Subject: Walking brace for people with spinal cord injury

We need an unpowered walking exoskeleton: a reciprocating long leg brace, from pelvis to feet, for people whose legs are paralysed. They balance on two crutches. When they lean the trunk over one leg, the other must swing forward. Motors and batteries are out, because our users travel and train where nobody can service them.

We fit about ten people a year, each with a brace to their own measure. The first wearer weighs 70 kg and is 330 mm across the waist and hips over clothes. In their own laced trainers, 280 mm long, the hip joint is 940 mm above the floor and the knee 540 mm.

A step should reach at least 500 mm. The swinging foot should clear the floor by 30 mm without the wearer rising on the other leg, and the ankle should spring at push-off. Allow for the full 700 N on the ball of one foot. The standing knee must hold 100 N m and each hip 60 N m. If a control breaks, the standing knee must stay locked.

The wearer must also sit on an ordinary chair, hips and knees at 90 degrees. One hand stays on a crutch, so the hips have to be freed with the other.

Please keep the brace to 5.2 kg with the trainers on, and to 600 mm overall width for narrow doors. It is worn daily, through sweat and light rain, for about two million steps. It has to pass ISO 22523.

Each brace should cost us no more than 12,000 dollars to build, including anything that is made for that wearer alone.

# The design

## What a crutch gait asks of the joints

At 940 mm hip height, a 500 mm step needs about 15 degrees each way. I set the hip stops at 20 forward and 18 back. The rear stop lands first, with the other hip 19.8 degrees forward: 940 × (sin 19.8° + sin 18°) = 609 mm.

The knee axis lies 33 mm behind the hip axis. In upright stance, 700 N × 0.033 m = 23 N m presses the knee straight. The lock still has to hold 100 N m when the wearer sags. The ankle sees 700 N about 175 mm ahead of its upright: 122 N m.

## Four choices that fix the layout

| Choice | Taken | Rejected, and why |
|---|---|---|
| Hip coupling | push-pull cable inside the rear tube | A rocking bar across the back: 1,456 N at 211 mm is 307 N m at its pivot, and it needs a frame as well |
| Knee in swing | freed by the hip's swing | Locked throughout: two straight legs of equal length leave no floor clearance |
| Ankle | steel leaf | Nylon at 20 MPa needs 6,100 mm³, a bar of 41 × 30 mm under the heel. Aluminium at 150 MPa needs 14 × 19 mm, which is about 3 times as stiff |
| Shaped covers | printed nylon over metal | Carbon laminate is lighter, but every mould would serve one wearer and count against the 12,000 dollars |

## One cable between two hips

Each thigh turns a lever whose tip pushes a rod into the cable. The lever arm runs from 52 mm at full extension to 41 mm at full flexion, so 60 N m needs at most 60 / 0.0412 = 1,456 N. The cable is rated 2,500 N. It moves 33 mm of its 40 mm stroke.

The bridge is a 35 × 0.8 mm tube. If 60 N m crossed it whole, that would be 60,000 / 718 = 84 MPa. Each hip turns in two composite bushes, 24 mm apart, on a 12 mm ground shaft.

## Sitting with one hand

An 8 mm plunger, 42 mm below the hip axis, locks thigh to lever. It carries 60 / 0.042 = 1,430 N, or 29 MPa in shear. Pulled 5.5 mm and given a quarter turn, it stays out, so one hand can free one hip and then the other. The thigh then swings 100 degrees. The wearer sits down on locked knees, then presses a tab at each knee to bend it.

## A knee that is locked unless lifted

A sprung pawl meets a seven-tooth plate, one tooth every 15 degrees from 0 to 90. At 21 mm radius, 100 N m is 4.8 kN. The pawl's pin sees about 380 MPa at its shoulder. I estimate 7.3 kN on the outer knee bush, or 7,300 / (12 × 7) = 87 MPa, within its 10 kN.

A catch on the pelvis snaps under a finger on the thigh when the leg is 15 degrees back. The forward swing lifts the finger and pulls a 2 mm wire. The first pull lifts the pawl and the rest bends the knee. At 15 degrees forward the finger slips off, a torsion spring straightens the knee, and the pawl drops in. I estimate up to 1,500 N in the wire, which breaks at about 2,800 N. That is a margin of 1.9, where a running wire rope wants about 5: wire, drum and sheath must grow, and the finger's stroke with the drum, so that the knee still bends as far. By how much has to be worked out.

A urethane bumper softens the straight stop; a steel pin takes over after 3 mm.

## A spring that fits in a shoe

The leaf is 14 mm wide and 9.45 mm deep, fluted on both sides. Its section modulus is about 193 mm³, so 122,500 / 193 = 635 MPa. Every step pulls its back, so back and sides are ground after hardening to 48 HRC. With an estimated endurance of 580 MPa, 1/n = 318/580 + 318/1,600, so n is about 1.3. Peening is extra and not counted.

## Metal where the load runs, nylon where the body touches

A milled yoke joins knee, shin strap and leaf. The nylon shell only lines and covers it. The hip housings are the exception: they are nylon, and carry load between bridge and hip plate. The thigh bar, 35 × 11 mm, sees about 130 MPa beside its slot at 100 N m.

The yoke's stem grips the leaf between two cheeks, 4.5 mm thick and 16 mm deep at the upper bolt. The ankle's 122 N m puts 122,500 / 384 = 319 MPa on them. That is below 7075's yield of about 500 MPa, but with an endurance of about 160 MPa, 160/160 + 160/570 is over 1: they may not outlast the steps and must grow.

| Pieces | Material | Process and what it asks |
|---|---|---|
| Housings, shells, footplates, shin pads | PA12 | powder printing: no mould or draft; ribs and thicker walls at joints |
| Hip plates, levers, brackets, thigh bars, knee blocks, yokes | 7075-T6 | milling, anodised: inside corners of 3.2 mm or more |
| Bridge | 6061-T6 | tube bent in T4, then aged: one 90 mm radius |
| Belt plates, sacral band | 6061-T6 | cut and bent sheet |
| Hip shafts and sleeves, knee sleeves | stainless 303 | turned; running journals ground |
| Pawls, lock plates, trips, rockers | 42CrMo4 | milled, nickel plated |
| Ankle leaves | 42CrMo4, 48 HRC | cut, milled, hardened, ground, painted |
| Knee springs | spring steel | coiled |
| Belts, linings, pads | fabric, foam, leather | cut flat, sewn or glued |

At ten a year, all of this runs on general machines. The coupling cable, clevises, composite bushes, dowels, shin straps, buckles and trainers are bought.

## Threading the cable first, and getting back in

The coupling cable goes whole through the open bridge. A plug is screwed over each end, and the housings slide on over the plugs. Hips and knees are built on the bench. The trip wire's sheath springs into a groove in the back of the thigh bar, clear of the leg. An M6 adjuster takes up its slack.

The hip bushes sit in sleeves that slide out once the end caps are off. A plug in the knee's inner cheek gives access to drive out the pawl pin.

## Check against the brief

| Target | Verdict |
|---|---|
| Step 500 mm | met: 609 mm |
| A lean swings the other leg | to be worked out, then tested: the finger at first turns about 3.3 times as fast as the hip, so bending the knee can take up to 1,500 × 0.019 × 3.3 = 94 N m, more than the hip's 60 |
| Foot clearance 30 mm | to be tested; estimate 37 mm |
| Spring at push-off | to be tested; estimate 9.7 degrees at 700 N |
| Knee 100 N m | to be tested: by the sums above, bar (yield about 500 MPa), pin (about 750 MPa) and bush hold |
| Hips 60 N m | to be tested: cable (1,456 of 2,500 N) and lock pin (29 of about 430 MPa) hold; the nylon housings need a proof load |
| Knee locked if a control breaks | **missed**: a spring holds the pawl in if the wire or its sheath parts, but a wire that jams while pulled can hold it out, so the weight-worked lock has to be worked out; a broken pawl spring is to be tested |
| Sitting at 90 degrees | met in the joints: hip 100, knee 95; the rear tube reaches about 100 mm behind the wearer's back, so an ordinary chair has to be tried |
| Hips freed with one hand | to be tested: each knob stays out once turned, but the reach across and the pull on a loaded pin need a wearer |
| Hip at 940 mm, knee at 540 mm | met: both axes as given |
| Wearer's own 280 mm trainers | to be tested: the footplate goes inside, but the leaf has to bed into the sole's foam |
| 330 mm body width | met: 335 mm inside the waist lining, 346 mm inside the pelvic band |
| Width 600 mm | met: 2 × (190 + 69 + 6 + 6) = 542 mm at the knees |
| 5.2 kg with trainers | **missed**: estimate 6.0 kg |
| Two million steps, ISO 22523 | **missed**: the trip wire's margin is 1.9 where about 5 is wanted, the yoke's stem is too thin, and no stop keeps the leaf within a range that it outlasts. Once all three are worked out, leaf and yoke stem are to be tested together, and the larger trip wire, housings, coupling cable and knee springs too |
| Sweat and rain | to be tested; the blackened knee springs need oil |
| 12,000 dollars | not costed: all made and bought parts have to be priced before release; printing without moulds, general machining and bought parts serve it |

These are my trade-offs:

- **Mass.** Metal and nylon in place of moulded carbon leave the brace about 0.8 kg over its target. Will you accept 6.0 kg or a little more, or shall we price carbon housings, and carbon shells that carry the load in place of the yokes, and work out what they save?
- **Knee release.** It follows the hip and never senses load on the foot. A foot that lands early should slacken the wire and let the pawl catch the next tooth. Test this before anyone walks in it. The knee also needs a device, worked by weight on the foot, that drops the pawl in whatever the wire does; it has to be worked out, and adds mass.
- **Ankle.** It is stiff, at about 12.6 N m per degree. A cycle from 5 degrees back to 11 forward would leave little or no fatigue margin; a level step doesn't use all of that range. Stops must keep the leaf within a range that it outlasts, which has to be worked out; they may cost some spring.

The model that follows has none of these changes yet. Its release waits for the weight-worked knee lock, the ankle stops, the larger trip wire, the stronger yoke stem, the costing, the sums and tests still open above, and your answer on the mass.

design.py (build123d, millimetres) builds the pieces and their assembly, and ends with product, the parts list, where each made piece names the folder of its shop programs. Its other words: bodies: what moves as one, the first standing still; joins: how the copies of a body hold; joints: a tree, each at 0 in the pose drawn; stops: copies that meet at the end of a range; loops: pins that close a linkage; couples: gears, screws, belts and cables; followers: pushed along until they touch; springs: their two ends; cables: drawn only; order: each copy with the way it comes from, and how far; show: about six seconds of the product at work; stands: false if it is held, hung or bolted down; carries: the load of its use; yearly: how many are made in a year; spec: the ratings, loads, sizes and flows of such a product. Part 1 of 4:

FILE: design.py
"""An unpowered reciprocating long leg brace. The wearer faces -y; the left leg is at +x."""
import functools
import math

from build123d import *


# ---- Skeleton
HIP_X, HIP_Z = 211, 940  # middle of each hip joint
KNEE_X, KNEE_Y, KNEE_Z = 190, 33, 540  # knee axis, on the inner face of the thigh bar
ANKLE = (96, 57, 205)  # the root of the ankle leaf
STRIDE = 3
FORWARD, BACK, SIT, KNEE_BEND = 20, 18, 100, 95  # stride, released hip, knee
ANKLE_BACK, ANKLE_FORWARD = 5, 11
LEFT, RIGHT = 1, -1
SIDES = (LEFT, RIGHT)
CLEAR = {4: 4.5, 5: 5.5, 6: 6.6}  # clearance holes
INSIDE_R = {6: 3.2, 8: 4.2, 10: 5.2, 12: 6.5}  # milled inside corners, by the cutter's diameter
LEAD_IN, PLAY, PRESS, BOND = 0.3, 0.05, 0.04, 0.15  # chamfer, a pin's play, its interference, glue gap
TAPPED, DRILLED, PIN_BORE = 12, 15, 4  # depths of a blind thread; the pivot pins are hollow
# Hips and knees run in pairs of flanged composite bushes, good for 10 kN each. The locked knee puts 7.3 kN on its outer one;
# 74 N m across a hip puts 3.1 kN on each of its two, 24 apart
BEARING_BORE, BEARING_D, KNEE_BEARING_L, HIP_BEARING_L, FLANGE_D, FLANGE_T, BEARING_LEAD = 12, 14, 7, 9, 20, 1, 1
JOURNAL_D = 11.97  # 12 f7, ground

# ---- Hip joint: (y, z) from the hip axis, x outward from its middle
EYE_R, EYE_W, ARM_H = 12.5, 14, 11
BAND_TILT = -22  # the lower belt's axis leans back, along the two bolts of the hip plate
HIP_BOLTS = [(48 - h * math.sin(math.radians(BAND_TILT)), 4 + h * math.cos(math.radians(BAND_TILT))) for h in (0, 32)]
TANG, TANG_W, TANG_TAPER = [(72, 38, 7), (52, 46, 7), (44, 34, 6), (40, ARM_H, 4)], 8, (EYE_R, 24)  # it thins between these heights
HIP_SEAT_D, HIP_COLLAR_D, HIP_COLLAR_T = 13, 15, 1.5  # the shaft is pressed into the eye as far as its collar
FORK_BORE, HIP_SLEEVE_D = 17, 16.96  # each bush lies in a sleeve that slides out of ear and lever
LEVER_W, LEVER_SLOT, LEVER_POCKETS = 20, EYE_W + 0.4, [(-11, 22.5), (-16, 15)]  # each pocket's floor and half height
TIP, TIP_R, TIP_W, TAPER, TAPER_LEAN, CLEVIS_PIN_D = (-18, 49), 7.5, 5.8, (15, 40), 35, 6
TIP_BEARING = (CLEVIS_PIN_D, 8, 6)  # bore, outside, length
LUG_W, LUG_Z, LUG_TAPER_Z, LUG_FRONT, LUG_END, LOCK_Z, LOCK_D = 10, -29, -22.5, -14, -50, -42, 8
NOSE_W, NOSE_L, NOSE_Z = 0.8, 8, -34.5  # the lug is a wedge in front: as the wearer stands up it lifts the lock pin
LEVER_BACK = 20
LEVER = [(-31, 51, TIP_R), (-12, 35, 8), (-19, 13, 25), (-19, -18.5, 6), (LUG_FRONT, -27, 4.5), (LUG_FRONT, LUG_END, 3), (9, LUG_END, 6), (10, -27, 4.5), (LEVER_BACK, -24.5, 3.5),
         (LEVER_BACK, 25, 3), (-3, 38, 8), (-14, 60, TIP_R)]
STOP_PIN_D, STOP_R, STOP_HOLE, STOP_SEAT = 5, 22, 4.98, 9.5  # stride stops, ISO 8734 m6: each lands in a hollow of the hip plate's arm
STOP_ANGLE = math.asin((STOP_SEAT + STOP_PIN_D / 2) / STOP_R)
STOP_PINS = [(STOP_R * math.cos(a), STOP_R * math.sin(a)) for a in (STOP_ANGLE + math.radians(FORWARD), -STOP_ANGLE - math.radians(BACK))]
FORK_GAP, FORK_W, EAR_R, BRACKET_TOP, BRACKET_BOTTOM, BRACKET_W, BRACKET_BACK = LEVER_W + 0.4, 31, 13, -32, -114, 42, 2
CAP_D, CAP_T, HIP_SHAFT_L, HIP_SLEEVE_L = 21, 2, FORK_W + 2 * FLANGE_T + 0.2, (FORK_W - LEVER_SLOT) / 2
LUG_SLOT, LUG_SLOT_FLOOR, LUG_SLOT_END = LUG_W + 0.4, LUG_FRONT - 0.2, LUG_END - 5.2
BAR_SCREW_Z, BAR_PITCH, BAR_ROW = -79, 14, 8
BRACKET_POCKETS, BRACKET_POCKET_DEPTH = [(-68, 34, 11), (-87.5, 8.6, 39)], 10  # behind the bar: z, width, height
BRACKET_DIMPLES = (9, [(k * 12.8, BAR_SCREW_Z - n * BAR_PITCH) for n in (0.5, 1.5) for k in (-1, 1)])  # between its screws, as deep
BRACKET_BORES, BRACKET_BORE_D, BRACKET_BORE_END = [(9, -56.5)], 8, -17  # from the back, for lightness
BEVEL_DEPTH, BEVEL_H = 8, 12  # the channel for the bar runs out in a slope
BADGE = (4, -48, 15, 19, 2.5)  # raised pad on the front: x, z, width, height, rise
# The sitting release is a plunger with a rest: pulled by its cross bar and given a quarter turn, it stays out
BUSH_D, BUSH_HEAD_D, BUSH_START, SPRING_END, SLOT_FLOOR, BUSH_END = 11, 12.5, 5.3, 23.8, 25, 30.3
LOCK_TIP, LOCK_END, GUIDE_D, STEM_D, LOCK_TRAVEL = 0.8, 13, 6, 5, 5.5
KNOB_D, KNOB_L, KNOB_SLOT, REST_W, REST_DEPTH, REST_TURN = 3, 36, 3.2, 2.2, 0.7, 90
KNOB_X = SLOT_FLOOR + KNOB_D / 2
PARKED = BUSH_END + math.sqrt(KNOB_D ** 2 - REST_W ** 2) / 2 - KNOB_X
LOCK_SPRING = dict(wire=0.6, outer=7.6, active_coils=4, free_length=15.5, fitted_length=SPRING_END - LOCK_END)

# ---- Knee trip, behind each hip
# A second plunger, the catch, stands on the hip plate. Once the leg is 15 degrees back it snaps in under the trip, a finger on the thigh. The forward swing then
# lifts that finger: its wire frees the knee and bends it 60 degrees, until the finger slips off 15 degrees forward. Parked, the catch leaves the knee locked
CATCH_R, CATCH_ANGLE, CATCH_BOSS, CATCH_STEM, CATCH_AT_HIP = 68, -42, 8.5, (38, 53), -15
PLATE_HOLES = [(8, (54, 19)), (7.5, (46.5, -12), (47.8, -22), (49.3, -32))]  # in the hip plate's tang and lug, for lightness
CATCH_X, CATCH_W = -(BUSH_START + FORK_W / 2) / 2, FORK_W / 2 - BUSH_START  # it is the sitting release's pin, bush and knob over again
CATCH_SPRING = {**LOCK_SPRING, "fitted_length": LOCK_SPRING["fitted_length"] - PARKED}
TRIP_AT, TRIP_REST, TRIP_L, TRIP_R, TRIP_BOSS, TRIP_HEEL = (28.5, -38), -42, 24, 4.5, 6.5, -59
TRIP_X, TRIP_T, TRIP_BEVEL = -10.1, 4.7, [(3.2, 0), (11, 4.4)]  # on its way back the catch rides up this bevel: across the finger, and depth
TRIP_PIN_D, TRIP_BEARING, TRIP_HEAD, TRIP_FLOAT = 7, (8, 10, 10), (12, 1.2), 0.1  # the bush's bore, outside and length
TRIP_LUG_X, TRIP_LUG_R, TRIP_LUG_FOOT = (TRIP_X - TRIP_FLOAT - TRIP_BEARING[2], TRIP_X - TRIP_FLOAT), 7.5, -54
PULL_D, SHEATH_D, WIRE_EYE, EYE_SCREW = 2, 5, (5.1, 9, 3), (5, 3.2, 8, 2)  # 7 x 19 wire for 2800 N, against 1100 to 1500 in the swing; the screw's shoulder and head
PULL_X = TRIP_X - EYE_SCREW[1] / 2
ADJUSTER_AT, ADJUSTER_LEAN, ADJUSTER_LUG, ADJUSTER_L, ADJUSTER_OUT, ADJUSTER_HEAD = (32, -104), 16, (10.5, 7), 18, 9, (8, 8)  # M6: 5 of travel either way

# ---- Thigh bar, from the hip axis
BAR_IN, BAR_T, BAR_W, BAR_TOP = KNEE_X - HIP_X, 11, 35, -60
CHANNEL_W = BAR_W + 0.2  # in the bracket
BAR_FOOT = 20  # its lower end, above the knee axis
BAR_BOTTOM = KNEE_Z - HIP_Z + BAR_FOOT
BAR_SCREWS = [(k * BAR_ROW, BAR_SCREW_Z - n * BAR_PITCH) for n in range(3) for k in (-1, 1)]
BAR_SLOT = (11, -141, -314)  # width, from, to
BAR_WINDOW = [(3, -316, 3.2), (-9, -352, 3.2), (21, -352, 3.2)]
# Hollows in its edges: the y of the floor, and z from and to. The wire's sheath lies in the longest; the bracket covers the upper two
GROOVE_W, BAR_GROOVES = 8.4, [(7.5, -116, -321), (22, -334, -377), (11.5, -64, -113), (-11.5, -64, -102)]
BAR_BORES = [(8, 0, BAR_TOP, -76), (7, -12.6, BAR_BOTTOM, 70), (8, 7, BAR_BOTTOM, 25)]  # from its ends: diameter, y, z and length
SHEATH_WAY = [(11, -190), (11, -232), (21.5, -283, 19)]  # y, z and slant, along that groove and out of it

# ---- Knee: (y, z) from the knee axis, x outward from the bar's inner face
KNEE_BORE, KNEE_SHAFT_D, LOOSE_BORE = 10, 9.96, 10.1
FLANGE_SEAT_D, FLANGE_SEAT = FLANGE_D + 0.5, 0.6
KNEE_FRONT, TONGUE_W, TONGUE_R, BLOCK_TOP, STOP_Z = -53, 20, 13, 42, 5
KNEE_SCREWS, KNEE_WASHER = [(-36, 30), (-16, 30)], (5.3, 10, 1)  # ISO 7089 M5: it keeps the screw's tip 1 short of the pawl
PERCH_X, PERCH_Y, PERCH_Z = 28, (-23, 1.5), 33  # overhang that carries the pawl's spring and the knee spring's hook
CHEEK_IN, CHEEK_OUT, CHEEK_R = (-11, -0.5), (27.1, 34.5), 20
FLOOR_Z, FLOOR_BACK = (-28, -19), 14
TAB_X, TAB_Y, TAB_Z = (8, 18), (KNEE_FRONT, 5), -52
TAB_MID = sum(TAB_Y) / 2
TAB_SCREWS = [(TAB_MID + k * 15, z) for z in (-34.5, -45) for k in (-1, 1)]
TAB_SINK_D, TAB_SINK = 9, 5.2
BUMPER_D, BUMPER_AT = 13, (7, -45)
CORE_D, CORE_L, BUMPER_GIVE = 6, 24, 3  # the bumper brakes the swinging shank; a steel pin inside it takes over when it has given 3, at 4 degrees
CORE_FOOT = STOP_Z - BUMPER_GIVE - CORE_L
FLOOR_POCKET, FLOOR_POCKET_DEPTH = (8.5, -12.5, 16, 45), 5  # x, y, width, length
UNDER_POCKET, UNDER_POCKET_DEPTH = (26.3, -24, 12.6, 36), 6  # the same from below
CHEEK_BORE_D, CHEEK_BORES = 8.4, [(-47.5, 17), (-38.2, 9), (-28.9, 9), (-19.6, 17), (-10.3, -8)]  # up into the inner cheek: y and end
FLOOR_SCREW, FLOOR_SCREW_L = (-47.5, -23.5), 6
TONGUE_HOLE, TAB_HOLLOW = (13, (-17.5, 8)), (18, 6, -40)  # for lightness
BLOCK_POCKETS = [(0, 11, (-44.5, 12.7), (12, 9.4)), *((BAR_T, 18, (y, 31), (9, 17)) for y in (-46, -26))]  # behind cheek and bar: x from and to, middle, size
LOCK_HOLES, LOCK_EAR_HOLE = (7.8, 11, 7), (9, (-24.3, -11.5))  # diameter, pitch radius and count; for lightness
LOCK_T, LOCK_R, LOCK_SCREW = 6.5, 22, (-34, -12.5)  # pawl and lock plate
LOCK_X = CHEEK_OUT[0] - LOCK_T
RATCHET = range(0, 91, 15)  # the pawl is in unless it is lifted: it holds the knee at these bends, and clicks on toward straight as the wearer rises
TOOTH_R, TOOTH_DEPTH, TOOTH_FLANK, ROOT_R = 21, 2.4, 35, 0.8  # the pawl's line of force, and the notch under it
LOCK_SCREW_HOLE, PAWL_GAP = 6.2, 0.3  # the gap lets the pawl drop in however the bumper is cut
STACK_PLAY = 0.15  # the fork slides over the sleeve with this play, which the shaft's screw then closes
KNEE_SLEEVE = (KNEE_BORE, JOURNAL_D, LOCK_X - STACK_PLAY - CHEEK_IN[1])  # the journal: clamped in the fork, it keeps the cheeks off the bushes
PAWL_ANGLE, PAWL_L, PAWL_R, PAWL_LIFT, PAWL_T, PAWL_TOP, PAWL_FLOAT = 12, 28, 8, 6.5, 6.8, 28, 0.2  # it clears the teeth at 5 degrees
PAWL_PIN_D, PAWL_JOURNAL, PAWL_HEAD_D, PAWL_BORE = 8, 10, 13, 10.1  # the pin is pressed in as far as its shoulder
PAWL_X, PAWL_SPRING_Y, PAWL_SEAT_D, PAWL_SEAT, PAWL_SCREW_L = TONGUE_W + PAWL_FLOAT / 2, -16, 4.2, 3.5, 6
PAWL_TAIL = [(-36, 24, 8), (-52, 22, 2), (-52, 17, 2), (-41, 14.5, 4.5)]
PAWL_SPRING = dict(wire=0.5, outer=4, active_coils=10, free_length=14.5, fitted_length=BLOCK_TOP - PAWL_SCREW_L - PAWL_TOP + PAWL_SEAT)
BEAK = (-1.5, 26.4, 29.7)  # the pawl's tip over the rocker: y, underside, top
# The trip's sheath ends on a rocker, and its wire on a drum of the lock plate. The first 30 N of a pull tip the rocker, which lifts the pawl; the rest bends the knee
ROCKER_AT, ROCKER_R, ROCKER_T, ROCKER_LEAN, ROCKER_ARM, ROCKER_TAB, ROCKER_TURN, FINGER = (8.3, 30), 6.5, 9, 15, 8, 21, 15.7, (-5, 23, 26.2)  # the finger's y, underside, top
ROCKER_PIN_D, ROCKER_JOURNAL, ROCKER_BORE, ROCKER_HEAD = 7, 8, 8.05, (11, 1.2)
DRUM_AT, DRUM_R, DRUM_DEPTH, DRUM_MOUTH, WIRE_SLOT = (0, 1.2), 18, 3.7, -9, 2.4
NIPPLE_ANGLE, NIPPLE_D, NIPPLE_L, NIPPLE_FIT = -140, 6, 5, 0.2
SOCKET_L, SOCKET_HEAD, SOCKET_AF, SOCKET_BORE = 6, 9, 7, 2.4
# 0.045 N m a degree: 0.7 N m at the straight knee. It throws the shank forward once the trip has slipped off
WIRE_D, COIL_R, COIL_PITCH, COIL_X, COIL_TURNS, HOOK, HOOK_R, HOOK_X, HOOK_HOLE, LEG_L, PRELOAD = 3.5, 11.5, 3.7, 36.5, 8, (-3, 37), 5.5, 22, 3.7, 30, 15
ARBOR_D, END_X, END_T, END_R, POST_D, POST_Z = 15, 69, 6, 8, 8, -23
SHAFT_SEAT, SHAFT_HEAD = 3, (12.5, 1.5)

# ---- Hip housing, from the hip axis
RING, TILT, BORE_D = (26, 84), 27, 42  # mouth of the barrel, its rise toward the back, its bore
BARREL = [(-34, 29, 44, 46), (-5, 29, 46, 46), (25, 29, 44, 42), (52, 29, 37, 32), (78, 26, 28, 25), (104, 21, 21, 21)]  # along, half width, up, down
BARREL_ROOM = [(-4, 19, 19, 19), (12, 26, 42, 40), (32, 26.2, 40, 39), (52, 26, 33.5, 31), (68, 24.5, 28, 25), (82, 22.5, 23.5, 22.2)]
SOCKET_WALL, SOCKET_RIB = 2.5, 4  # the bridge's socket stands in that room on four ribs
POST_W, LEG_W = 28, 36
POST = [(-POST_W / 2, -32, 13), (POST_W / 2, -32, 13), (POST_W / 2, 10, 60), (8, 72, 8), (-8, 72, 8), (-POST_W / 2, 10, 60)]
POST_WALL, POST_ROOM = 1.5, [(-40, 112.5), (4, 102), (22, 108), (12, 140), (50, 146), (80, 150), (80, 175.6), (38, 211.6, 20), (-40, 154.8)]  # open to the barrel
FACE = [(-45, 112), (-31, 108), (4, 99), RING, (41, 62), (43, 35), (37, 5), (38, -20)]
CROWN = [(-40, 157), (38, 214, 22), (80, 178)]
WINDOW = [(-3, 123, 6), (-2, 160, 6), (35, 187, 8), (57, 170, 8), (55, 142, 6)]
LEG = [(-11, 38, 58, 11), (-4, 35, 64, 15), (10, 34, 69, 16.5), (40, 38, 78, 16.5), (64, 34, 80, 18), (88, 36, 78, 17)]  # z, front, back, half width
SIDE_WINDOW = (30, 24, 15)  # along the barrel, length, height
TANG_SLOT = [(20, -20), (55, -20), (55, -6.3), (73, 38.5, 7), (52, 47, 3), (20, 47)]  # for the hip plate
PLATE_BOLTS, BOSS_D, NUT_INSERT = [(14, 187), (12, 111)], 14, (6, 8)
SWIVEL, PLUG_AT, PLUG_FLANGE, PLUG_L, CROSS_AT, CROSS_SEAT = 46, 56, 3, 22, 72, 24  # along the barrel
TUBE_D, TUBE_WALL, TUBE_BEND, TUBE_LEG = 35, 0.8, 90, 53  # bridge behind the waist
HUB_D, HUB_L, SLEEVE_D, SLEEVE_L, BALL_D, ROD_D, ROD_L = 14, 38, 8.4, 52, 11, 6, 68  # push-pull cable ends
CABLE_CORE, CORE_BORE, CONDUIT_D = 4, 4.2, 10
CLEVIS_W, CLEVIS_L, CLEVIS_SLOT = 12, 24, 12  # DIN 71752 G6x12
SHEET = 2
PLATE_X, PLATE_JOG = -31.5, (50, 67)  # middle of the belt plate's upper part
PLATE = [(38, -8, 6), (60, -8, 8), (72, 26, 20), (72, 80, 20), (84, 140, 12), (42, 178, 40), (24, 201, 8), (2, 201, 8), (-2, 180, 20), (4, 148, 40), (-8, 108, 12), (8, 94, 12),
         (38, 82, 8)]
PLATE_WINDOW = [(30, 92, 6), (63, 88, 6), (66, 118, 6), (26, 118, 6)]  # behind the barrel, for lightness

# ---- Belts: paths are (x, w, radius) in each belt's own plane, h runs along its axis
WAIST_AT, WAIST_TILT, WAIST_T, WAIST_H, SKIN_T = (0, -60, 1015), 40, 6, 72, 1
WEB_W, WEB_T, BINDING_W, BINDING_T = 50, 1, 9, 1.5
WAIST_X = HIP_X + PLATE_X - SHEET / 2 - WEB_T - WAIST_T / 2
WAIST = [(30, -10, 0), (-WAIST_X, 96, 40), (-WAIST_X, 165, 55), (-55, 236, 130), (55, 236, 130), (WAIST_X, 165, 55), (WAIST_X, 92, 40), (28, -34, 0)]
WAIST_SCREW, WAIST_BUCKLE = 130, (54, -44)  # w of the screws; x and w of the buckle's back
LINING_T, LINING_TOP, HEAD_ROOM = 4, -16, 17  # the belts' screws clamp the skin only: their heads lie in holes of the padding, under a second layer
QUILTING, SEAM_W, SEAM_END = (45, 95, 205), 3, 4  # the lining's upright seams, along it from its middle: slits that the thread draws down
LUMBAR_T, LUMBAR_H = 5, (-132, -42)
BAND_AT, BAND_T, BAND_X, BAND_BACK = (0, HIP_BOLTS[0][0], HIP_Z + HIP_BOLTS[0][1]), 6, 176, 60
BAND = [(0, -68, 0), (-BAND_X, -28, 22), (-BAND_X, BAND_BACK, 65), (BAND_X, BAND_BACK, 65), (BAND_X, -28, 22), (-12, -80, 0)]
BAND_EDGE = [(-134, -52), (-68, 30), (-60, 42), (-52, 48), (50, 138)]  # lower and upper edge: at the front, both ends of the side bend, the side, the back
BAND_BUCKLE, STRAP_H, PATCH_SIDE = (22, -88), -92, 23
THREAD_D, HEM_IN, HEM_SPAN = 0.8, 7, (16, 44)  # the stitching along both edges of the band's front: from its tip, and from its side bend
# The band behind the seat is a channel, open to the back, between two flat arms. 500 N on its screws bend it 3, at 130 MPa against a yield of 276
SACRAL_T, SACRAL_R, SACRAL_H, SACRAL_SCREWS = 1.2, 3, (92, 122), (-72, 72)
SACRAL_X, SACRAL_W = HIP_X - LEG_W / 2 - SHEET - SACRAL_T / 2, BAND_BACK + (BAND_T + SACRAL_T) / 2  # the middle of its arms, and of its web
SACRAL_FLANGE = [(85, 20), (SACRAL_X - 4, 10)]  # x and depth of the flanges
SACRAL_ARM = [(22, 12, 30), (8, -8, 6), (-8, -8, 7), (-8, 40, 6), (9.5, 51, 20)]  # w and h, round the hip's bolts
SACRAL_HOLES = (13, (-150, -125, -100, -36, -12, 12, 36, 100, 125, 150))  # diameter and x, for lightness
SACRAL_PAD_T, SACRAL_PAD = 12, [(-100, 56, 15), (100, 56, 15), (100, 134, 15), (-100, 134, 15)]  # it sets the back of the pelvis 120 behind the hip axis
SEAT_PAD = [(-25, 0, 8), (-38, -120, 200), (-38, -255, 32), (38, -255, 32), (38, -120, 200), (25, 0, 8)]
SEAT_PAD_T, SEAT_PADS = 5, [(32, 74, -16), (-34, 96, 31)]  # x, h and slant of each
BUCKLE_W, BUCKLE_H, BUCKLE_SOCKET, BUCKLE_PLUG, BUCKLE_BAR, BUCKLE_SLOT, BUCKLE_WALL = 57, 10, 51, 27, 3.8, 3, 1.8
# The straps' free ends: the straight before each fold, its angle, its radius, and the slant of its line. The last makes the hem.
FOLD_R, HEM = 1.6, 9
TAILS = {"left_strap": [(31, 180, FOLD_R, -41), (36, 26, 60, 0), (42, -8, 400, 0), (40, -180, FOLD_R, 0)],
         "right_strap": [(30, 180, FOLD_R, -34), (36, -8, 60, 0), (18, 30, 70, 0), (46, -34, 80, 0), (30, -180, FOLD_R, 0)],
         "waist_webbing": [(20, 180, FOLD_R, 0)]}

# ---- Shank of the left leg, from the floor under the wearer's middle
YOKE_AT, YOKE_LEAN, YOKE_T = (63.5, 280), 18, 20  # y and z of its fork; both arms lie in one plate that leans forward from there
SEATED = 0.03  # the glue film between the yoke's front and its bed
LEAF_X, LEAF_W, LEAF_FIT, LEAF_TOP = 96, 14, 0.25, 253
LEAF_TANG_W, LEAF_NECK, LEAF_BOLTS, LEAF_HOLE = 8.4, (176, 196), [(64, 205), (64, 245)], 5.1  # two M5 12.9 nip the tang in the yoke's stem
STEM_W, STEM_Y, STEM_FOOT, STEM_KNEE, STEM_SLOT = 17.5, (57.5, 70.5), 197, 302, (8.5, 257)  # the slot's width and end
BLADE_X, BLADE_Y = (KNEE_X + TAB_X[0] - 8, KNEE_X + TAB_X[0]), (-12, 30)  # the outer arm's upright end
BLADE_HOLES = [(15, (9, 500)), (18, (9, 476)), (16, (12, 453)), (12, (19, 428))]  # for lightness
BLADE_KNEE, EAR_KNEE, EAR_END = (432, 392), (380, 366), [(-7, 429, 6), (4, 441, 6)]  # heights at which each arm leaves the plate's plane; the inner one's end
# The arms' edges, from the stem round the outer arm and the inner one: x, and length along the plate
YOKE = [(LEAF_X + STEM_W / 2, -100, 0), (LEAF_X + STEM_W / 2, -12, 30), (154, 38.5, 150), (186, 112, 150), (BLADE_X[1], 212, 60), (BLADE_X[1], 270, 0), (BLADE_X[0], 270, 0),
        (BLADE_X[0], 212, 60), (177, 121, 150), (145.5, 50, 130), (100, -0.5, 12), (82, 50, 100), (72, 96, 300), (52.5, 150, 30), (52.5, 190, 0), (48, 190, 0), (48, 150, 30),
        (67, 94, 300), (76.5, 47, 100), (LEAF_X - STEM_W / 2, 2, 40), (LEAF_X - STEM_W / 2, -100, 0)]
# The nut plate behind the blade, from the knee axis; its cap shows between shell and knee
CAP_Z, INSERT_X, INSERT_HALF, INSERT_FOOT, INSERT_POCKET = KNEE_Z - 41, -8, 20, -50, (21, 18, 6.5)  # the pocket's length, height and depth
# A spring of 42CrMo4 at 48 HRC. Every step pulls its back: back and sides are ground after hardening, then it is polished and shot-peened all over
LEAF_FRONT = [(59, LEAF_TOP, 0), (57.5, 200, 300), (51, 30.5, 30), (-58, 22.5, 250), (-128, 38, 0)]  # from its top to its toe
LEAF_BACK = [(69, LEAF_TOP, 4), (71, 200, 80), (65.8, 170, 80), (60.1, 20.7, 37), (-58, 17.1, 250), (-128.6, 35.2, 1)]
FLUTE_W, FLUTE_DEPTH, FLUTE_R, FLUTE = 4.3, 5.4, 2, [(61.2, 173, 0), (55.5, 25.6, 33.5), (2, 22.9, 0)]  # along the middle of both its sides, for lightness
TOE_POCKET, TOE_WALL, TOE_ROOM = -108, 1.4, 2  # the leaf's tip slides in a pocket under the footplate, so the nylon only bends with it
# x, y, z of the spine's front; pitch of the section; width, depth and wrap angle on the inner, then on the outer side;
# wall; thickness of the rolled edges, and of the keel in the middle; swell over the inner and over the outer arm
SHELL = [(112, 76, 534, 0, 76, 100, 112, 76, 90, 88, 1.4, 2, 1.4, 0, 0), (112, 73, 480, 0, 64, 101, 114, 74, 87, 88, 1.4, 2.4, 1.4, 0, 0),
         (112, 69, 432, 0, 53.5, 97, 112, 70, 79, 88, 1.3, 2.6, 1.3, 4, 2), (112, 65, 390, 0, 47, 90, 108, 66, 70, 88, 1.3, 2.6, 1.3, 4.5, 7),
         (110, 61, 350, 0, 41, 80, 100, 60, 58, 85, 1.3, 2.6, 1.3, 4.5, 8), (105, 57.5, 305, 0, 37, 46, 80, 46, 34, 72, 1.3, 2.4, 1.3, 3.5, 5),
         (99, 54, 255, 0, 30.5, 23, 65, 30.5, 18, 62, 1.4, 2.2, 4.2, 0, 0), (94.5, 52, 200, 0, 23.5, 13, 58, 22.5, 12, 56, 1.4, 2.2, 6, 0, 0),
         (91.5, 50.5, 150, 0, 21.5, 12, 55, 20.5, 11, 55, 1.4, 2.2, 5.5, 0, 0), (89, 49.5, 108, 0, 23.5, 13, 55, 24, 14, 55, 1.4, 2.2, 5.5, 0, 0),
         (87.5, 49, 70, 4, 22, 13, 52, 25, 15, 52, 2, 2.4, 5.5, 0, 0), (88, 41.5, 43, 42, 22.5, 9, 45, 26.5, 10, 45, 2.2, 2.2, 5, 0, 0),
         (90, 22, 31.5, 82, 25.5, 4, 35, 27.5, 4, 35, 2.4, 2.4, 4, 0, 0), (95, 0, 29, 86, 25, 1, 30, 29, 1, 30, 2.6, 2.4, 3, 0, 0),
         (102, -40, 26.4, 88, 25, 1, 30, 33, 1, 30, 2.6, 2.2, 2.8, 0, 0), (109, -80, 30, 98, 31, 1, 30, 39, 1, 30, 2.7, 2.2, 2.8, 0, 0),
         (116, -120, 38.6, 103, 38, 1, 30, 38, 1, 30, 2.8, 2.2, 2.8, 0, 0), (121, -152, 51, 108, 33, 1, 30, 31, 1, 30, 2, 2, 2, 0, 0),
         (125, -180, 64, 108, 22, 1, 30, 17, 1, 30, 2, 2, 2, 0, 0)]
SHELL_ROWS, SHELL_POINTS, KEEL_HALF, SWELL_HALF, EDGE_W, STRUT_WALL = 48, 13, 12, 8, 8, 1.4
SHELL_TOP = [(-40, 440), (-27, 482), (-16, 510), (4, 523), (24, 514), (38, 486), (54, 465), (100, 460)]
# The strut that covers the yoke's blade: z, x from and to, y from and to
STRUT = [(CAP_Z, 180, 199.5, -17, 34), (475, 179, 199.5, -15.5, 34), (436, 178.2, 195, -13.7, 35), (412, 177.4, 192, -10, 35), (392, 173, 187, -4, 30), (370, 170.5, 178, 2, 24)]
SEAM_Z, SEAM_H, SEAM_RISE = 408, 2, 0.7  # where the strut joins the cradle
BACK_SLOT = (123, 437, 4.5, 18)  # x, z, width, height
STRAP_AT, STRAP_LEAN, STRAP_X, STRAP_OUT, STRAP_BOSS, STRAP_SEAT = (3, 430), 8, (56, 178), (48, 194), 24, (5, STRUT_WALL)
VENTS, VENT_D = [(-4, 419), (-4, 409)], 5  # in the inner wing, under the strap's screw
STRAP_W, STRAP_T, STRAP_END_T, STRAP_WRAP, LADDER_W, LADDER_PITCH = 20, 2.5, 5, 26, 18, 4.5
SLEEVE_NUT, SLEEVE_NUT_HOLE = (7, 10, 14, 1.8), 7.2  # one is pushed into each end of the strap, its flat head flush toward the leg: diameter, length, head
PAD_X, PAD_FRONT, PAD_R, PAD_W, PAD_H, PAD_CORNER, PAD_T, LINER_T, RIB, RIM = 119, -40, 85, 88, 140, 18, 1.5, 6, 1, 3
CHEVRONS = [(42, 12), (23, 11), (-38, 10), (-50, 10), (-62, 10)]  # height of the point, half width
RAYS = [[(11, 15), (31, 58), (27.5, 60), (8.5, 18)], [(19, 14), (39, 38), (39, 43), (16.5, 16)]]
# Shell and footplate are too long for one print. They meet on the yoke's stem, where nothing bends, and are bonded and sanded flush
PARTING_Z = 225

# ---- Trainer: along it from the heel, across it outward, up
HEEL, TOE_OUT = (84, 80), 10
SOLE = [(0, -14, 14, 2), (8, -29, 29, 2), (25, -39, 39, 1), (55, -41, 42, 0), (105, -34, 41, 1), (150, -41, 47, 6), (195, -52, 52, 19), (230, -50, 48, 34), (260, -39, 36, 49),
        (277, -25, 20, 58), (284, -13, 6, 62)]  # along, from, to, under
SOLE_UNDER = [(-5, 3.2), (40, 1.4), (80, 0.5), (120, 1.8), (165, 10), (210, 25), (255, 46), (295, 69)]
SOLE_OVER = [(-5, 42), (40, 39), (80, 35.4), (120, 34), (165, 36.4), (210, 45), (255, 61), (295, 79)]
UPPER = [(4, -14, 14, 10, 108, 3, 45), (12, -27, 27, 5, 112, 3, 44), (32, -35, 35, 5, 112, 3, 42), (70, -36, 38, 5, 114, (2.8, 3), 40), (100, -33, 39, 5, 108, (2.4, 3), 38),
         (140, -37, 43, 5, 90, (2.2, 3), 38),
         (180, -47, 48, 12, 74, (2.3, 3), 42), (218, -49, 47, 24, 77, (2.4, 3), 51), (250, -41, 38, 40, 86, (2.4, 3), 62), (270, -29, 24, 52, 90, (2.4, 3), 70),
         (279, -16, 9, 62, 86, (2.2, 3), 74)]
UPPER_T, PANEL, TOE_CAP = 2.5, 1.5, (256, 80)  # the cap's edge: along, radius
# The foot stands down in the sole's cup, and the leaf beds into its foam. Over the footplate it has 60 at the instep, 36 at the ball and 27 at the toes
FOOTBED, CUP_WALL = [(90, 29.5), (30, 28.5), (0, 26.8), (-40, 24.2), (-80, 27.7), (-120, 36.2), (-152, 49.3), (-180, 62.3), (-215, 80)], 4  # y and z
TONGUE_PANEL = [(80, -11, 0), (80, 13, 0), (148, 13, 0), (192, 22, 16), (192, -20, 16), (148, -11, 0)]  # along, across
HEEL_COUNTER = [(-10, 20), (-10, 68), (40, 64, 40), (66, 52), (66, 20)]
COLLAR = [(-10, 112), (8, 106), (30, 86), (55, 84), (76, 100), (86, 130)]
CAGE = [(70, 0), (70, 66), (88, 98), (146, 76), (146, 0)]
CAGE_FEET = [[(73, -35), (105, -31), (143, -36), (143, -41.5), (105, -36.5), (73, -40.5)], [(73, 37), (105, 37.5), (143, 41.5), (143, 47), (105, 43), (73, 42.5)]]
EYELETS, EYELET_D, EYELET_RIM = [(94, 88), (108, 83), (122, 77), (136, 70)], 4.5, (8, 0.7)  # the rim's diameter and rise
CAGE_SLITS, CAGE_SLIT = [(98, 67), (113, 62), (128, 56)], (9, 2.2, 70)  # length, width and slant
LACES = [  # across, along, up
    [(-27, 136, 70), (3, 132, 97), (29, 122, 79), (3, 118, 103), (-22, 108, 85), (3, 104, 109), (26, 94, 90), (3, 90, 114)],
    [(33, 136, 70), (3, 132, 99), (-24, 122, 79), (3, 118, 105), (28, 108, 85), (3, 104, 111), (-21, 94, 90), (3, 90, 116)],
    [(3, 90, 115), (26, 84, 128), (44, 92, 122), (26, 96, 114), (3, 90, 116), (-24, 92, 114), (-44, 108, 92), (-50, 118, 58)],
    [(3, 90, 115), (-18, 82, 126), (-36, 92, 120), (-20, 97, 112), (3, 91, 117), (32, 98, 106), (52, 104, 84), (64, 106, 66)]]


# ---------------------------------------------------------------- drawing helpers
def polar(r, angle, at=(0, 0)):
    return at[0] + r * math.cos(math.radians(angle)), at[1] + r * math.sin(math.radians(angle))


def runs(corners, closed=False):
    """Straights (a, b) and bends (a, b, middle, radius, angle) through corners (u, v, radius)."""
    n, out = len(corners), []
    points = [Vector(c[0], c[1]) for c in corners]
    for k, p in enumerate(points):
        r = corners[k][2] if len(corners[k]) > 2 and (closed or 0 < k < n - 1) else 0
        if not r:
            out.append((p, p))
            continue
        before, after = (p - points[k - 1]).normalized(), (points[(k + 1) % n] - p).normalized()
        angle = math.atan2(before.cross(after).Z, before.dot(after))
        if abs(angle) < 1e-6:
            out.append((p, p))
            continue
        reach = r * math.tan(abs(angle) / 2)
        out.append((p - before * reach, p + after * reach, p + (after - before).normalized() * r * (1 / math.cos(angle / 2) - 1), r, math.degrees(angle)))
    chain = []
    for k, bend in enumerate(out):
        if len(bend) > 2:
            chain.append(bend)
        if (closed or k < n - 1) and (out[(k + 1) % n][0] - bend[1]).length > 1e-6:
            chain.append((bend[1], out[(k + 1) % n][0]))
    return chain


def outline(corners):
    """A face bounded by corners (u, v) or (u, v, radius)."""
    face = Face(Wire([Edge.make_line(*r) if len(r) == 2 else Edge.make_three_point_arc(r[0], r[2], r[1]) for r in runs(corners, True)]))
    return face if face.normal_at().Z > 0 else -face


def curved(points, *corners):
    """A face bounded by a smooth curve, and closed by straight lines through the corners."""
    ring = [points[-1], *corners, points[0]]
    return Face(Wire([Edge.make_spline([Vector(p) for p in points]), *(Edge.make_line(a, b) for a, b in zip(ring, ring[1:]))]))


def across(face, x0, x1):
    """A (y, z) outline, drawn out from x0 to x1."""
    return Solid.extrude(Plane.YZ.offset(x0) * face, (x1 - x0, 0, 0))


def through(face, y0, y1):
    """An (x, z) outline, drawn out from y0 to y1."""
    return Solid.extrude(Plane.XZ.offset(-y0) * face, (0, y1 - y0, 0))


def pin(d, at, x0, x1):
    """A cylinder along x."""
    return Solid.make_cylinder(d / 2, abs(x1 - x0), Plane((min(x0, x1), *at), z_dir=(1, 0, 0)))


def side_view(x):
    """The plane for a (y, z) sketch; it faces outward."""
    return Plane.YZ.offset(x)


def front_view(y):
    """The plane for an (x, z) sketch; it faces forward."""
    return Plane.XZ.offset(-y)


def outer_face(x, *spots):
    """Places for holes that are drilled inward."""
    return [Location((x, *at), (0, 90, 0)) for at in spots]


def inner_face(x, *spots):
    return [Location((x, *at), (0, -90, 0)) for at in spots]


def turned(profile):
    """A body of revolution about z, from (radius, z) corners."""
    with BuildPart() as piece:
        with BuildSketch(Plane.XZ):
            add(outline(profile))
        revolve(axis=Axis.Z)
    return piece.part


def mirrored(shape):
    with BuildPart() as piece:
        add(shape.mirror(Plane.YZ))
    return piece.part


def evenly(rows, count, place=3):
    """Rows at even steps, on curves that pass through the given ones without overshoot."""
    steps = [math.dist(a[:place], b[:place]) for a, b in zip(rows, rows[1:])]
    rates = [[(v - u) / h for u, v in zip(a, b)] for a, b, h in zip(rows, rows[1:], steps)]
    slopes = [rates[0], *([2 * p * q / (p + q) if p * q > 0 else 0 for p, q in zip(a, b)] for a, b in zip(rates, rates[1:])), rates[-1]]
    out = []
    for i in range(count):
        s, k = i * sum(steps) / (count - 1), 0
        while k < len(steps) - 1 and s > steps[k]:
            s, k = s - steps[k], k + 1
        t, h = s / steps[k], steps[k]
        out.append([(1 + 2 * t) * (1 - t) ** 2 * a + t * (1 - t) ** 2 * h * p + t * t * (3 - 2 * t) * b + t * t * (t - 1) * h * q for a, b, p,
                    q in zip(rows[k], rows[k + 1], slopes[k], slopes[k + 1])])
    return out


def oval(u0, u1, v0, v1, full, full_below=None, mid=None):
    """Points round a section; full: 2 is an ellipse, 4 nearly square. mid: its widest line."""
    mid, points = (v0 + v1) / 2 if mid is None else mid, []
    for k in range(16):
        c, h = polar(1, k * 22.5)
        n = full if h > 0 else full_below or full
        r = (abs(c) ** n + abs(h) ** n) ** (-1 / n)
        points.append(((u0 + u1) / 2 + (u1 - u0) / 2 * c * r, mid + (v1 - mid if h > 0 else mid - v0) * h * r))
    return points


def loop(points):
    return Wire([Edge.make_spline([Vector(p) for p in points], periodic=True, parameters=list(range(len(points) + 1)))])


# ---------------------------------------------------------------- helpers for bands that are cut flat and rolled
def run_length(run):
    return (run[1] - run[0]).length if len(run) == 2 else run[3] * math.radians(abs(run[4]))


def marks(path):
    """The length along a path at the ends of its straights and bends."""
    out = [0]
    for run in runs(path):
        out.append(out[-1] + run_length(run))
    return out


def station(path, s):
    """The point at length s along a path, and the heading there."""
    chain = runs(path)
    for k, run in enumerate(chain):
        if s <= run_length(run) or k == len(chain) - 1:
            chord = (run[1] - run[0]).normalized()
            if len(run) == 2:
                return run[0] + chord * s, chord
            part = run[4] * s / run_length(run)
            start = chord.rotate(Axis.Z, -run[4] / 2)
            return run[0] + start.rotate(Axis.Z, part / 2) * 2 * run[3] * math.sin(math.radians(abs(part)) / 2), start.rotate(Axis.Z, part)
        s -= run_length(run)


def beside(path, gap):
    """The path that runs parallel to another, gap to its left."""
    points, out = [Vector(c[0], c[1]) for c in path], []
    for k, p in enumerate(points):
        before = (p - points[k - 1]).normalized() if k else (points[1] - p).normalized()
        after = (points[k + 1] - p).normalized() if k < len(points) - 1 else before
        shift = (before + after).rotate(Axis.Z, 90) * gap / (1 + before.dot(after))
        out.append((p.X + shift.X, p.Y + shift.Y, path[k][2] and path[k][2] - math.copysign(1, before.cross(after).Z) * gap))
    return out


def toward(a, b, length):
    """The end of a path, length from corner a toward corner b."""
    f = length / math.dist(a[:2], b[:2])
    return a[0] + (b[0] - a[0]) * f, a[1] + (b[1] - a[1]) * f, 0


def strip(path, t):
    """The section of a sheet of thickness t whose middle follows the path."""
    sides = [runs(beside(path, k * t / 2)) for k in (1, -1)]
    edges = [Edge.make_line(*r) if len(r) == 2 else Edge.make_three_point_arc(r[0], r[2], r[1]) for side in sides for r in side]
    return Face(Wire([*edges, Edge.make_line(sides[0][0][0], sides[1][0][0]), Edge.make_line(sides[0][-1][1], sides[1][-1][1])]))


def edge_rows(path, edge):
    """A band's edges at each of their own corners, and wherever a bend begins or ends."""
    rows = []
    for s in sorted({*marks(path), *(e[0] for e in edge)}):
        a, b = next((a, b) for a, b in zip(edge, edge[1:]) if s <= b[0] + 1e-5)
        rows.append((s, *(u + (v - u) * (s - a[0]) / (b[0] - a[0]) for u, v in zip(a[1:], b[1:]))))
    return rows


def band(path, t, edge, holes=(), folds=()):
    """A sheet that follows a path in XY. edge: (length along it, lower z, upper z); folds: of its free end.
    holes: (length along it, z, diameter), or for an upright slit (length along it, z, width, height)."""
    def place(s, aside, z):
        p, way = station(path, s)
        return p + way.rotate(Axis.Z, 90) * aside + Vector(0, 0, z)

    rows, lengths = edge_rows(path, edge), []
    for a, b in zip(rows, rows[1:]):
        low, high, middle = min(a[1], b[1]) - 1, max(a[2], b[2]) + 1, (a[0] + b[0]) / 2
        bent = (station(path, a[0])[1] - station(path, b[0])[1]).length > 1e-4
        even = abs(a[1] - b[1]) + abs(a[2] - b[2]) < 1e-6
        low, high = a[1:] if even else (low, high)
        faces = [[place(s, k * t / 2, low) for s in (a[0], middle, b[0])] for k in (1, -1)]
        sides = [Edge.make_three_point_arc(*f) if bent else Edge.make_line(f[0], f[2]) for f in faces]
        length = Solid.extrude(Face(Wire([*sides, *(Edge.make_line(faces[0][k], faces[1][k]) for k in (0, 2))])), (0, 0, high - low))
        if not even:  # the edges slope, and stay square to the sheet
            steps = [[u + (v - u) * f for u, v in zip(a, b)] for f in ([k / 6 for k in range(7)] if bent else (0, 1))]
            length = length & Solid.make_loft([Wire.make_polygon([place(s, k * (t / 2 + 0.3), z) for k, z in ((1, z0), (-1, z0), (-1, z1), (1, z1))]) for s, z0, z1 in steps])
        lengths.append(length)
    with BuildPart() as piece:
        add(lengths + (free_end(path, sum(edge[-1][1:]) / 2, folds) if folds else []))
        for s, z, width, *height in holes:
            with BuildSketch(Plane(place(s, -t, z), x_dir=(0, 0, 1), z_dir=place(s, 1, z) - place(s, 0, z))):
                if height:
                    Rectangle(*height, width)
                else:
                    Circle(width / 2)
            extrude(amount=2 * t, mode=Mode.SUBTRACT)
    return piece.part

def free_end(path, h, folds):
    """Webbing that goes on from the end of a path, at height h, through its folds."""
    def section(place, slant):
        return place * Wire.make_polygon([(i * WEB_W / 2 * math.tan(math.radians(slant)), i * WEB_W / 2, k * WEB_T / 2) for i, k in ((-1, -1), (1, -1), (1, 1), (-1, 1))])

    def turn(angle, radius, slant):
        line, middle = Vector(*polar(1, 90 - slant)), Vector(0, 0, math.copysign(radius, angle))
        return Pos(middle + line * radius * math.radians(abs(angle)) * math.tan(math.radians(slant))) * Location((0, 0, 0), line, -angle) * Pos(-middle)

    end, way = station(path, marks(path)[-1])
    place, before, lengths = Location(Plane(end + Vector(0, 0, h), x_dir=way, z_dir=way.rotate(Axis.Z, -90))), 0, []
    for straight, angle, radius, slant in [*folds, (HEM, 0, 0, 0)]:
        lengths.append(Solid.make_loft([section(place, before), section(place * Pos(straight, 0, 0), slant)], ruled=True))
        place, before = place * Pos(straight, 0, 0), slant
        if slant:
            lengths.append(Solid.make_loft([section(place * turn(angle * k / 8, radius, slant), slant) for k in range(9)]))
        elif angle:
            lengths.append(place * Solid.revolve(Face(section(Location(), 0)), abs(angle), Axis((0, 0, math.copysign(radius, angle)), (0, -math.copysign(1, angle), 0))))
        place *= turn(angle, radius, slant)
    return lengths


def level(path, low, high):
    return [(0, low, high), (marks(path)[-1], low, high)]


def length_at(path, point):
    """The length along a path at a point on one of its straights."""
    p = Vector(*point)
    near = [(((p - r[0]).length + (p - r[1]).length - run_length(r)), s + (p - r[0]).dot((r[1] - r[0]).normalized())) for r, s in zip(runs(path), marks(path)) if len(r) == 2]
    return min(near)[1]


# ---------------------------------------------------------------- pelvis
BARREL_PLANE = Plane((0, *RING), x_dir=(-1, 0, 0), z_dir=(0, *polar(1, TILT)))


def in_barrel(along):
    return polar(along, TILT, RING)


def barrel_section(along, half, up, down):
    """A ring that is drawn out upward into the post and downward into the leg."""
    points = []
    for k in range(24):
        angle = k * 15
        keel = max(0.0, 1 - abs(angle % 180 - 90) / 75) ** 2
        points.append((*polar(half + ((up if angle < 180 else down) - half) * keel, angle), along))
    return BARREL_PLANE * loop(points)


def loop_opening(more):
    """It widens to both sides."""
    return Solid.make_loft([Plane.YZ.offset(5 * k) * outline(grown(WINDOW, more + 0.7 * k * k)).outer_wire() for k in range(-3, 4)])


@functools.cache
def make_left_housing():
    """A barrel for the coupling, with a carrying loop above it and a leg for the hip plate below."""
    with BuildPart() as post:
        with BuildSketch(Plane.XY.offset(RING[1] + 15)):
            add(outline(POST))
        extrude(amount=130)
        add(across(outline([*CROWN, (80, 240), (-40, 240)]), -30, 30), mode=Mode.SUBTRACT)
        add(loop_opening(0), mode=Mode.SUBTRACT)
    with BuildPart() as room:
        with BuildSketch(Plane.XY.offset(RING[1])):
            add(outline(grown(POST, POST_WALL)))
        extrude(amount=130)
        add(across(outline(POST_ROOM), -30, 30), mode=Mode.INTERSECT)
        add(loop_opening(POST_WALL), mode=Mode.SUBTRACT)
    with BuildPart() as hollow:
        add(Solid.make_loft([barrel_section(*row) for row in BARREL_ROOM]))
        with BuildSketch(BARREL_PLANE.offset(PLUG_AT + PLUG_FLANGE)):
            Circle(TUBE_D / 2 + SOCKET_WALL)
            Rectangle(SOCKET_RIB, 80)
            Rectangle(80, 4 * SOCKET_RIB)
        extrude(amount=40, mode=Mode.SUBTRACT)
    with BuildPart() as housing:
        add(Solid.make_loft([barrel_section(*row) for row in evenly(BARREL, 9, 1)]))
        add(post.part)
        add(Solid.make_loft([loop([(x, y, z) for x, y in oval(-half, half, y0, y1, 2.8)]) for z, y0, y1, half in evenly(LEG, 9, 1)]))
        add(across(curved(FACE, (38, -40), (-60, -40), (-60, 112)), -40, 40), mode=Mode.SUBTRACT)
        add([pin(12, at, -LEG_W / 2, LEG_W / 2) for at in HIP_BOLTS])
        add(hollow.part, mode=Mode.SUBTRACT)
        add(room.part, mode=Mode.SUBTRACT)
        for at in PLATE_BOLTS:  # stand-offs for the belt plate
            add(pin(BOSS_D, at, PLATE_X + SHEET / 2, -9 if at[1] > 150 else -16))
            add(pin(NUT_INSERT[0], at, PLATE_X, PLATE_X + SHEET / 2 + NUT_INSERT[1] + 3), mode=Mode.SUBTRACT)
        add(Solid.make_cylinder(BORE_D / 2, 80, BARREL_PLANE.offset(-60)), mode=Mode.SUBTRACT)
        add(Solid.make_cylinder(TUBE_D / 2 + BOND, 60, BARREL_PLANE.offset(SWIVEL)), mode=Mode.SUBTRACT)  # socket for the bridge; the cable's plug passes it
        add(across(Pos(*in_barrel(SIDE_WINDOW[0])) * Rot(0, 0, TILT) * Face(Wire.make_ellipse(SIDE_WINDOW[1] / 2, SIDE_WINDOW[2] / 2)), 10, 40), mode=Mode.SUBTRACT)
        add(pin(CLEAR[5], in_barrel(CROSS_AT), -40, 40), mode=Mode.SUBTRACT)
        add([pin(11, in_barrel(CROSS_AT), k * CROSS_SEAT, k * 40) for k in SIDES], mode=Mode.SUBTRACT)
        add(across(outline(TANG_SLOT), -EYE_W, EYE_W) & through(tang_section(BOND), 0, 80), mode=Mode.SUBTRACT)
        for at in HIP_BOLTS:
            add(pin(CLEAR[5], at, -30, 30), mode=Mode.SUBTRACT)
    return housing.part


def grown(corners, grow):
    """An outline grown all round if it runs clockwise, else shrunk."""
    return beside([corners[-1], *corners, corners[0]], grow)[1:-1]


def make_right_housing():
    return mirrored(make_left_housing())


# ---------------------------------------------------------------- shank
def yoke_front(z):
    """The y of the yoke's plate at a height."""
    return YOKE_AT[0] - (z - YOKE_AT[1]) * math.tan(math.radians(YOKE_LEAN))


def shell_section(x, y, z, pitch, inner_w, inner_d, inner_wrap, outer_w, outer_d, outer_wrap, wall, edge, keel, inner_swell, outer_swell):
    """An open trough with rolled edges. It thickens over the leaf and over both arms of the yoke."""
    front, back, steps = [], [], list(range(2 * SHELL_POINTS + 1))
    hump = lambda off, half: math.exp(-(off / half) ** 4)
    for k in steps:
        u = k / SHELL_POINTS - 1
        w, d, wrap, swell = (inner_w, inner_d, inner_wrap, inner_swell) if u < 0 else (outer_w, outer_d, outer_wrap, outer_swell)
        top = math.radians(wrap)
        p = Vector(w * math.sin(top * u) / math.sin(top), -d * (1 - math.cos(top * u)) / (1 - math.cos(top)))
        outward = Vector(d * math.sin(top * u) / (1 - math.cos(top)), w * math.cos(top * u) / math.sin(top)).normalized()
        rim = (edge - wall) * hump((1 - abs(u)) * math.hypot(w, d), EDGE_W)
        more = [rim, (keel - wall) * hump(x + p.X - LEAF_X, KEEL_HALF), swell * hump(y + p.Y - yoke_front(z), SWELL_HALF)]
        front.append(p)
        back.append(p + outward * (wall + min(rim, 0) + math.hypot(*(max(m, 0) for m in more))))
    ends = [Edge.make_spline([a, (a + b) / 2 + (b - a).rotate(Axis.Z, -90) * 0.3, b], parameters=[0, 1, 2]) for a, b in ((front[-1], back[-1]), (back[0], front[0]))]
    return Pos(x, y, z) * Rot(-pitch, 0, 0) * Wire([Edge.make_spline(front, parameters=steps), ends[0], Edge.make_spline(back[::-1], parameters=steps), ends[1]])


def leaf_ramp():
    return slope((LEAF_TANG_W / 2, LEAF_NECK[1]), (LEAF_W / 2, LEAF_NECK[0]))


def make_ankle_leaf(flute_r=FLUTE_R, stock=0):
    """The ankle's spring: it carries the wearer's lean from the yoke to the ball of the foot. stock: left on its back and sides for grinding."""
    back, half = [LEAF_BACK[0], *beside(LEAF_BACK, stock)[1:-1], LEAF_BACK[-1]], LEAF_W / 2 + stock
    with BuildPart() as leaf:
        with BuildSketch(Plane.YZ):
            add(outline([*back, *LEAF_FRONT[::-1]]))
        extrude(amount=half, both=True)
        with BuildSketch(Plane.XZ):
            add(both_sides([(LEAF_W, 0), *leaf_ramp()[::-1], (LEAF_TANG_W / 2, LEAF_TOP)]))
        extrude(amount=200, both=True, mode=Mode.INTERSECT)
        for k in SIDES:
            with BuildSketch(side_view(k * half)):
                add(strip(FLUTE, FLUTE_W))
                with Locations(FLUTE[0][:2], FLUTE[-1][:2]):
                    Circle(FLUTE_W / 2)
            extrude(amount=-k * (FLUTE_DEPTH + stock), mode=Mode.SUBTRACT)
            if flute_r:
                floor = k * (LEAF_W / 2 - FLUTE_DEPTH)
                fillet(leaf.edges().filter_by_position(Axis.X, floor - 0.1, floor + 0.1), flute_r)
        with Locations(*outer_face(0, *LEAF_BOLTS)):
            Hole(LEAF_HOLE / 2)
    return leaf.part


def along_toe(edge, y, below=0):
    """The point at y on the last straight of the leaf's front or back, or so far below it."""
    (y0, z0, _), (y1, z1, _) = edge[-2:]
    return y, z0 + (z1 - z0) * (y - y0) / (y1 - y0) - below


TOE_END = LEAF_BACK[-1][0] - TOE_ROOM


def leaf_wide(corners, more):
    return across(outline(corners), LEAF_X - LEAF_W / 2 - more, LEAF_X + LEAF_W / 2 + more)


def behind_leaf():
    """The leaf's room in shell and footplate, open to the back and below."""
    return leaf_wide([*LEAF_FRONT[:-1], along_toe(LEAF_FRONT, TOE_END), along_toe(LEAF_BACK, TOE_END, LEAF_FIT), along_toe(LEAF_BACK, TOE_POCKET, LEAF_FIT),
                      (TOE_POCKET, 0), (100, 0), (100, LEAF_TOP)], LEAF_FIT)


def toe_pocket(more=0):
    end, mouth, wall = TOE_END - TOE_WALL - more, TOE_POCKET - 0.5 + more, LEAF_FIT + TOE_WALL
    return leaf_wide([along_toe(LEAF_FRONT, end, -3), along_toe(LEAF_FRONT, end + 8, -1.2), along_toe(LEAF_FRONT, mouth, -0.5),
                      *(along_toe(LEAF_BACK, y, wall) for y in (mouth, end))], wall + more)


YOKE_PLANE = Pos(0, *YOKE_AT) * Rot(YOKE_LEAN, 0, 0)


def yoke_sides():
    """The outer arm and the inner one seen from the side: each runs from its end down the front, round the stem and up the back."""
    thick = YOKE_T / math.cos(math.radians(YOKE_LEAN))
    at_z = lambda z, behind=0: (yoke_front(z) + behind, z, 40)
    at_y = lambda y, behind=0: at_z(YOKE_AT[1] + (YOKE_AT[0] + behind - y) / math.tan(math.radians(YOKE_LEAN)), behind)
    stem, top = [at_y(STEM_Y[0]), *((y, STEM_FOOT, 5) for y in STEM_Y), at_z(STEM_KNEE, thick)], KNEE_Z + FLOOR_Z[0]
    return ([(BLADE_Y[0], top, 0), (BLADE_Y[0], BLADE_KNEE[0], 20), at_z(BLADE_KNEE[1]), *stem, at_y(BLADE_Y[1], thick), (BLADE_Y[1], top, 0)],
            [*EAR_END[::-1], at_z(EAR_KNEE[0]), *stem, at_z(EAR_KNEE[1], thick)])


@functools.cache
def make_left_yoke():
    """Its plate's front is at y = 0. It takes the locked knee's moment and the shin strap's pull down to the leaf."""
    upright = YOKE_PLANE.inverse()
    with BuildPart() as yoke:
        for corners, way in zip(yoke_sides(), (1, -1)):
            with BuildSketch(Plane(upright * Location(side_view(LEAF_X)))):
                add(outline(corners))
            extrude(amount=way * 110)
        with BuildSketch(front_view(-50)):
            add(outline(YOKE))
        extrude(amount=-120, mode=Mode.INTERSECT)
        with BuildSketch(front_view(-50)):  # for the leaf's tang
            with Locations((LEAF_X, (upright * Pos(0, STEM_Y[0], STEM_SLOT[1])).position.Z - 100)):
                SlotCenterToCenter(200, STEM_SLOT[0], rotation=90)
        extrude(amount=-120, mode=Mode.SUBTRACT)
        in_blade = [(CLEAR[5], *((KNEE_Y + y, KNEE_Z + z) for y, z in TAB_SCREWS)), *BLADE_HOLES]
        for x, holes in ((0, [(LEAF_HOLE, *LEAF_BOLTS), (SLEEVE_NUT_HOLE, STRAP_AT)]), (LEAF_X, in_blade)):
            for d, *spots in holes:
                with Locations(*(upright * at for at in outer_face(x, *spots))):
                    add(Solid.make_cylinder(d / 2, BLADE_X[1] + 1), mode=Mode.SUBTRACT)
    return yoke.part


def make_right_yoke():
    return mirrored(make_left_yoke())


def strut_section(z, x0, x1, y0, y1, more=0):
    return Pos(0, 0, z) * outline([(x0, y0 - more, 2), (x1 + more, y0 - more, 2), (x1 + more, y1, 4 + more), (x0, y1, 2)]).outer_wire()


@functools.cache
def shank_skin():
    """Calf cradle, spine and footplate in one, with the leaf's bed."""
    with BuildPart() as skin:
        add(Solid.make_loft([shell_section(*row) for row in evenly(SHELL, SHELL_ROWS)]))
        add(toe_pocket())
        add(behind_leaf(), mode=Mode.SUBTRACT)
    return skin.part


def below_parting():
    return Solid.make_box(220, 300, PARTING_Z, Plane((0, -200, 0)))


@functools.cache
def yoke_bed():
    """The yoke's room in the shell. It is laid in from behind, square to its plate"""
    with BuildPart() as bed:
        for corners, way, beyond in zip(yoke_sides(), (1, -1), (1, -4)):  # the ear's end is round
            front = [(y - SEATED, z, r) for y, z, r in corners[:4]]
            top = toward(front[0], front[1], -beyond)[:2]
            with BuildSketch(side_view(LEAF_X)):
                add(outline([top, *front[1:], (STEM_Y[0] - SEATED, STEM_FOOT - 1), (150, STEM_FOOT - 1), polar(140, YOKE_LEAN, top)]))
            extrude(amount=way * 110)
        add(YOKE_PLANE * through(outline(grown(YOKE[::-1], BOND)), -50, 120), mode=Mode.INTERSECT)
    return bed.part


@functools.cache
def make_left_shell():
    upper, lower, foot = STRUT[-3:]
    seam = [[a + (b - a) * (z - upper[0]) / (lower[0] - upper[0]) for a, b in zip(upper, lower)] for z in (SEAM_Z, SEAM_Z + SEAM_H)]
    hollow = [*((*row[:4], row[4] + 5) for row in STRUT[:-1]), (foot[0] + 1, *foot[1:4], foot[4] - 4)]  # the strut is open to the back
    with BuildPart() as shell:
        add(shank_skin())
        add(below_parting(), mode=Mode.SUBTRACT)
        add(across(curved(SHELL_TOP, (100, 560), (-40, 560)), 0, 220), mode=Mode.SUBTRACT)
        add(Solid.make_box(80, 160, 60, Plane((150, -50, CAP_Z - 0.5))), mode=Mode.SUBTRACT)
        add(Solid.make_loft([strut_section(z - 0.5, *rest) for z, *rest in STRUT], ruled=True))
        add(Solid.make_loft([strut_section(z, x0 + 1, *rest, SEAM_RISE) for z, x0, *rest in seam]))
        add(Solid.make_loft([strut_section(z, x0 + STRUT_WALL, x1, y0, y1, -STRUT_WALL) for z, x0, x1, y0, y1 in hollow], ruled=True), mode=Mode.SUBTRACT)
        for inside, outside, thick, way in zip(STRAP_X, STRAP_OUT, STRAP_SEAT, (-1, 1)):  # flat seats for the strap and its screws
            add([pin(12, STRAP_AT, inside, outside), pin(STRAP_BOSS + 2 * STRUT_WALL, STRAP_AT, inside, inside + way * thick)])
            add(pin(STRAP_BOSS, STRAP_AT, inside, inside - way * 10), mode=Mode.SUBTRACT)
            add([pin(SLEEVE_NUT_HOLE, STRAP_AT, inside, inside + way * SLEEVE_NUT[1]), pin(TAB_SINK_D, STRAP_AT, outside, outside + way * 10)], mode=Mode.SUBTRACT)
        add(pin(CLEAR[5], STRAP_AT, 0, 220), mode=Mode.SUBTRACT)
        add([pin(VENT_D, at, 0, PAD_X) for at in VENTS], mode=Mode.SUBTRACT)
        with BuildSketch(front_view(100)):
            with Locations(BACK_SLOT[:2]):
                SlotOverall(BACK_SLOT[3], BACK_SLOT[2], rotation=90)
        extrude(amount=50, mode=Mode.SUBTRACT)
        add(yoke_bed(), mode=Mode.SUBTRACT)
        add(Solid.make_box(20, 80, 40, Plane((BLADE_X[1] - BOND - 1, -30, KNEE_Z + TAB_Z - 0.5))), mode=Mode.SUBTRACT)  # for the knee's tab
    return shell.part
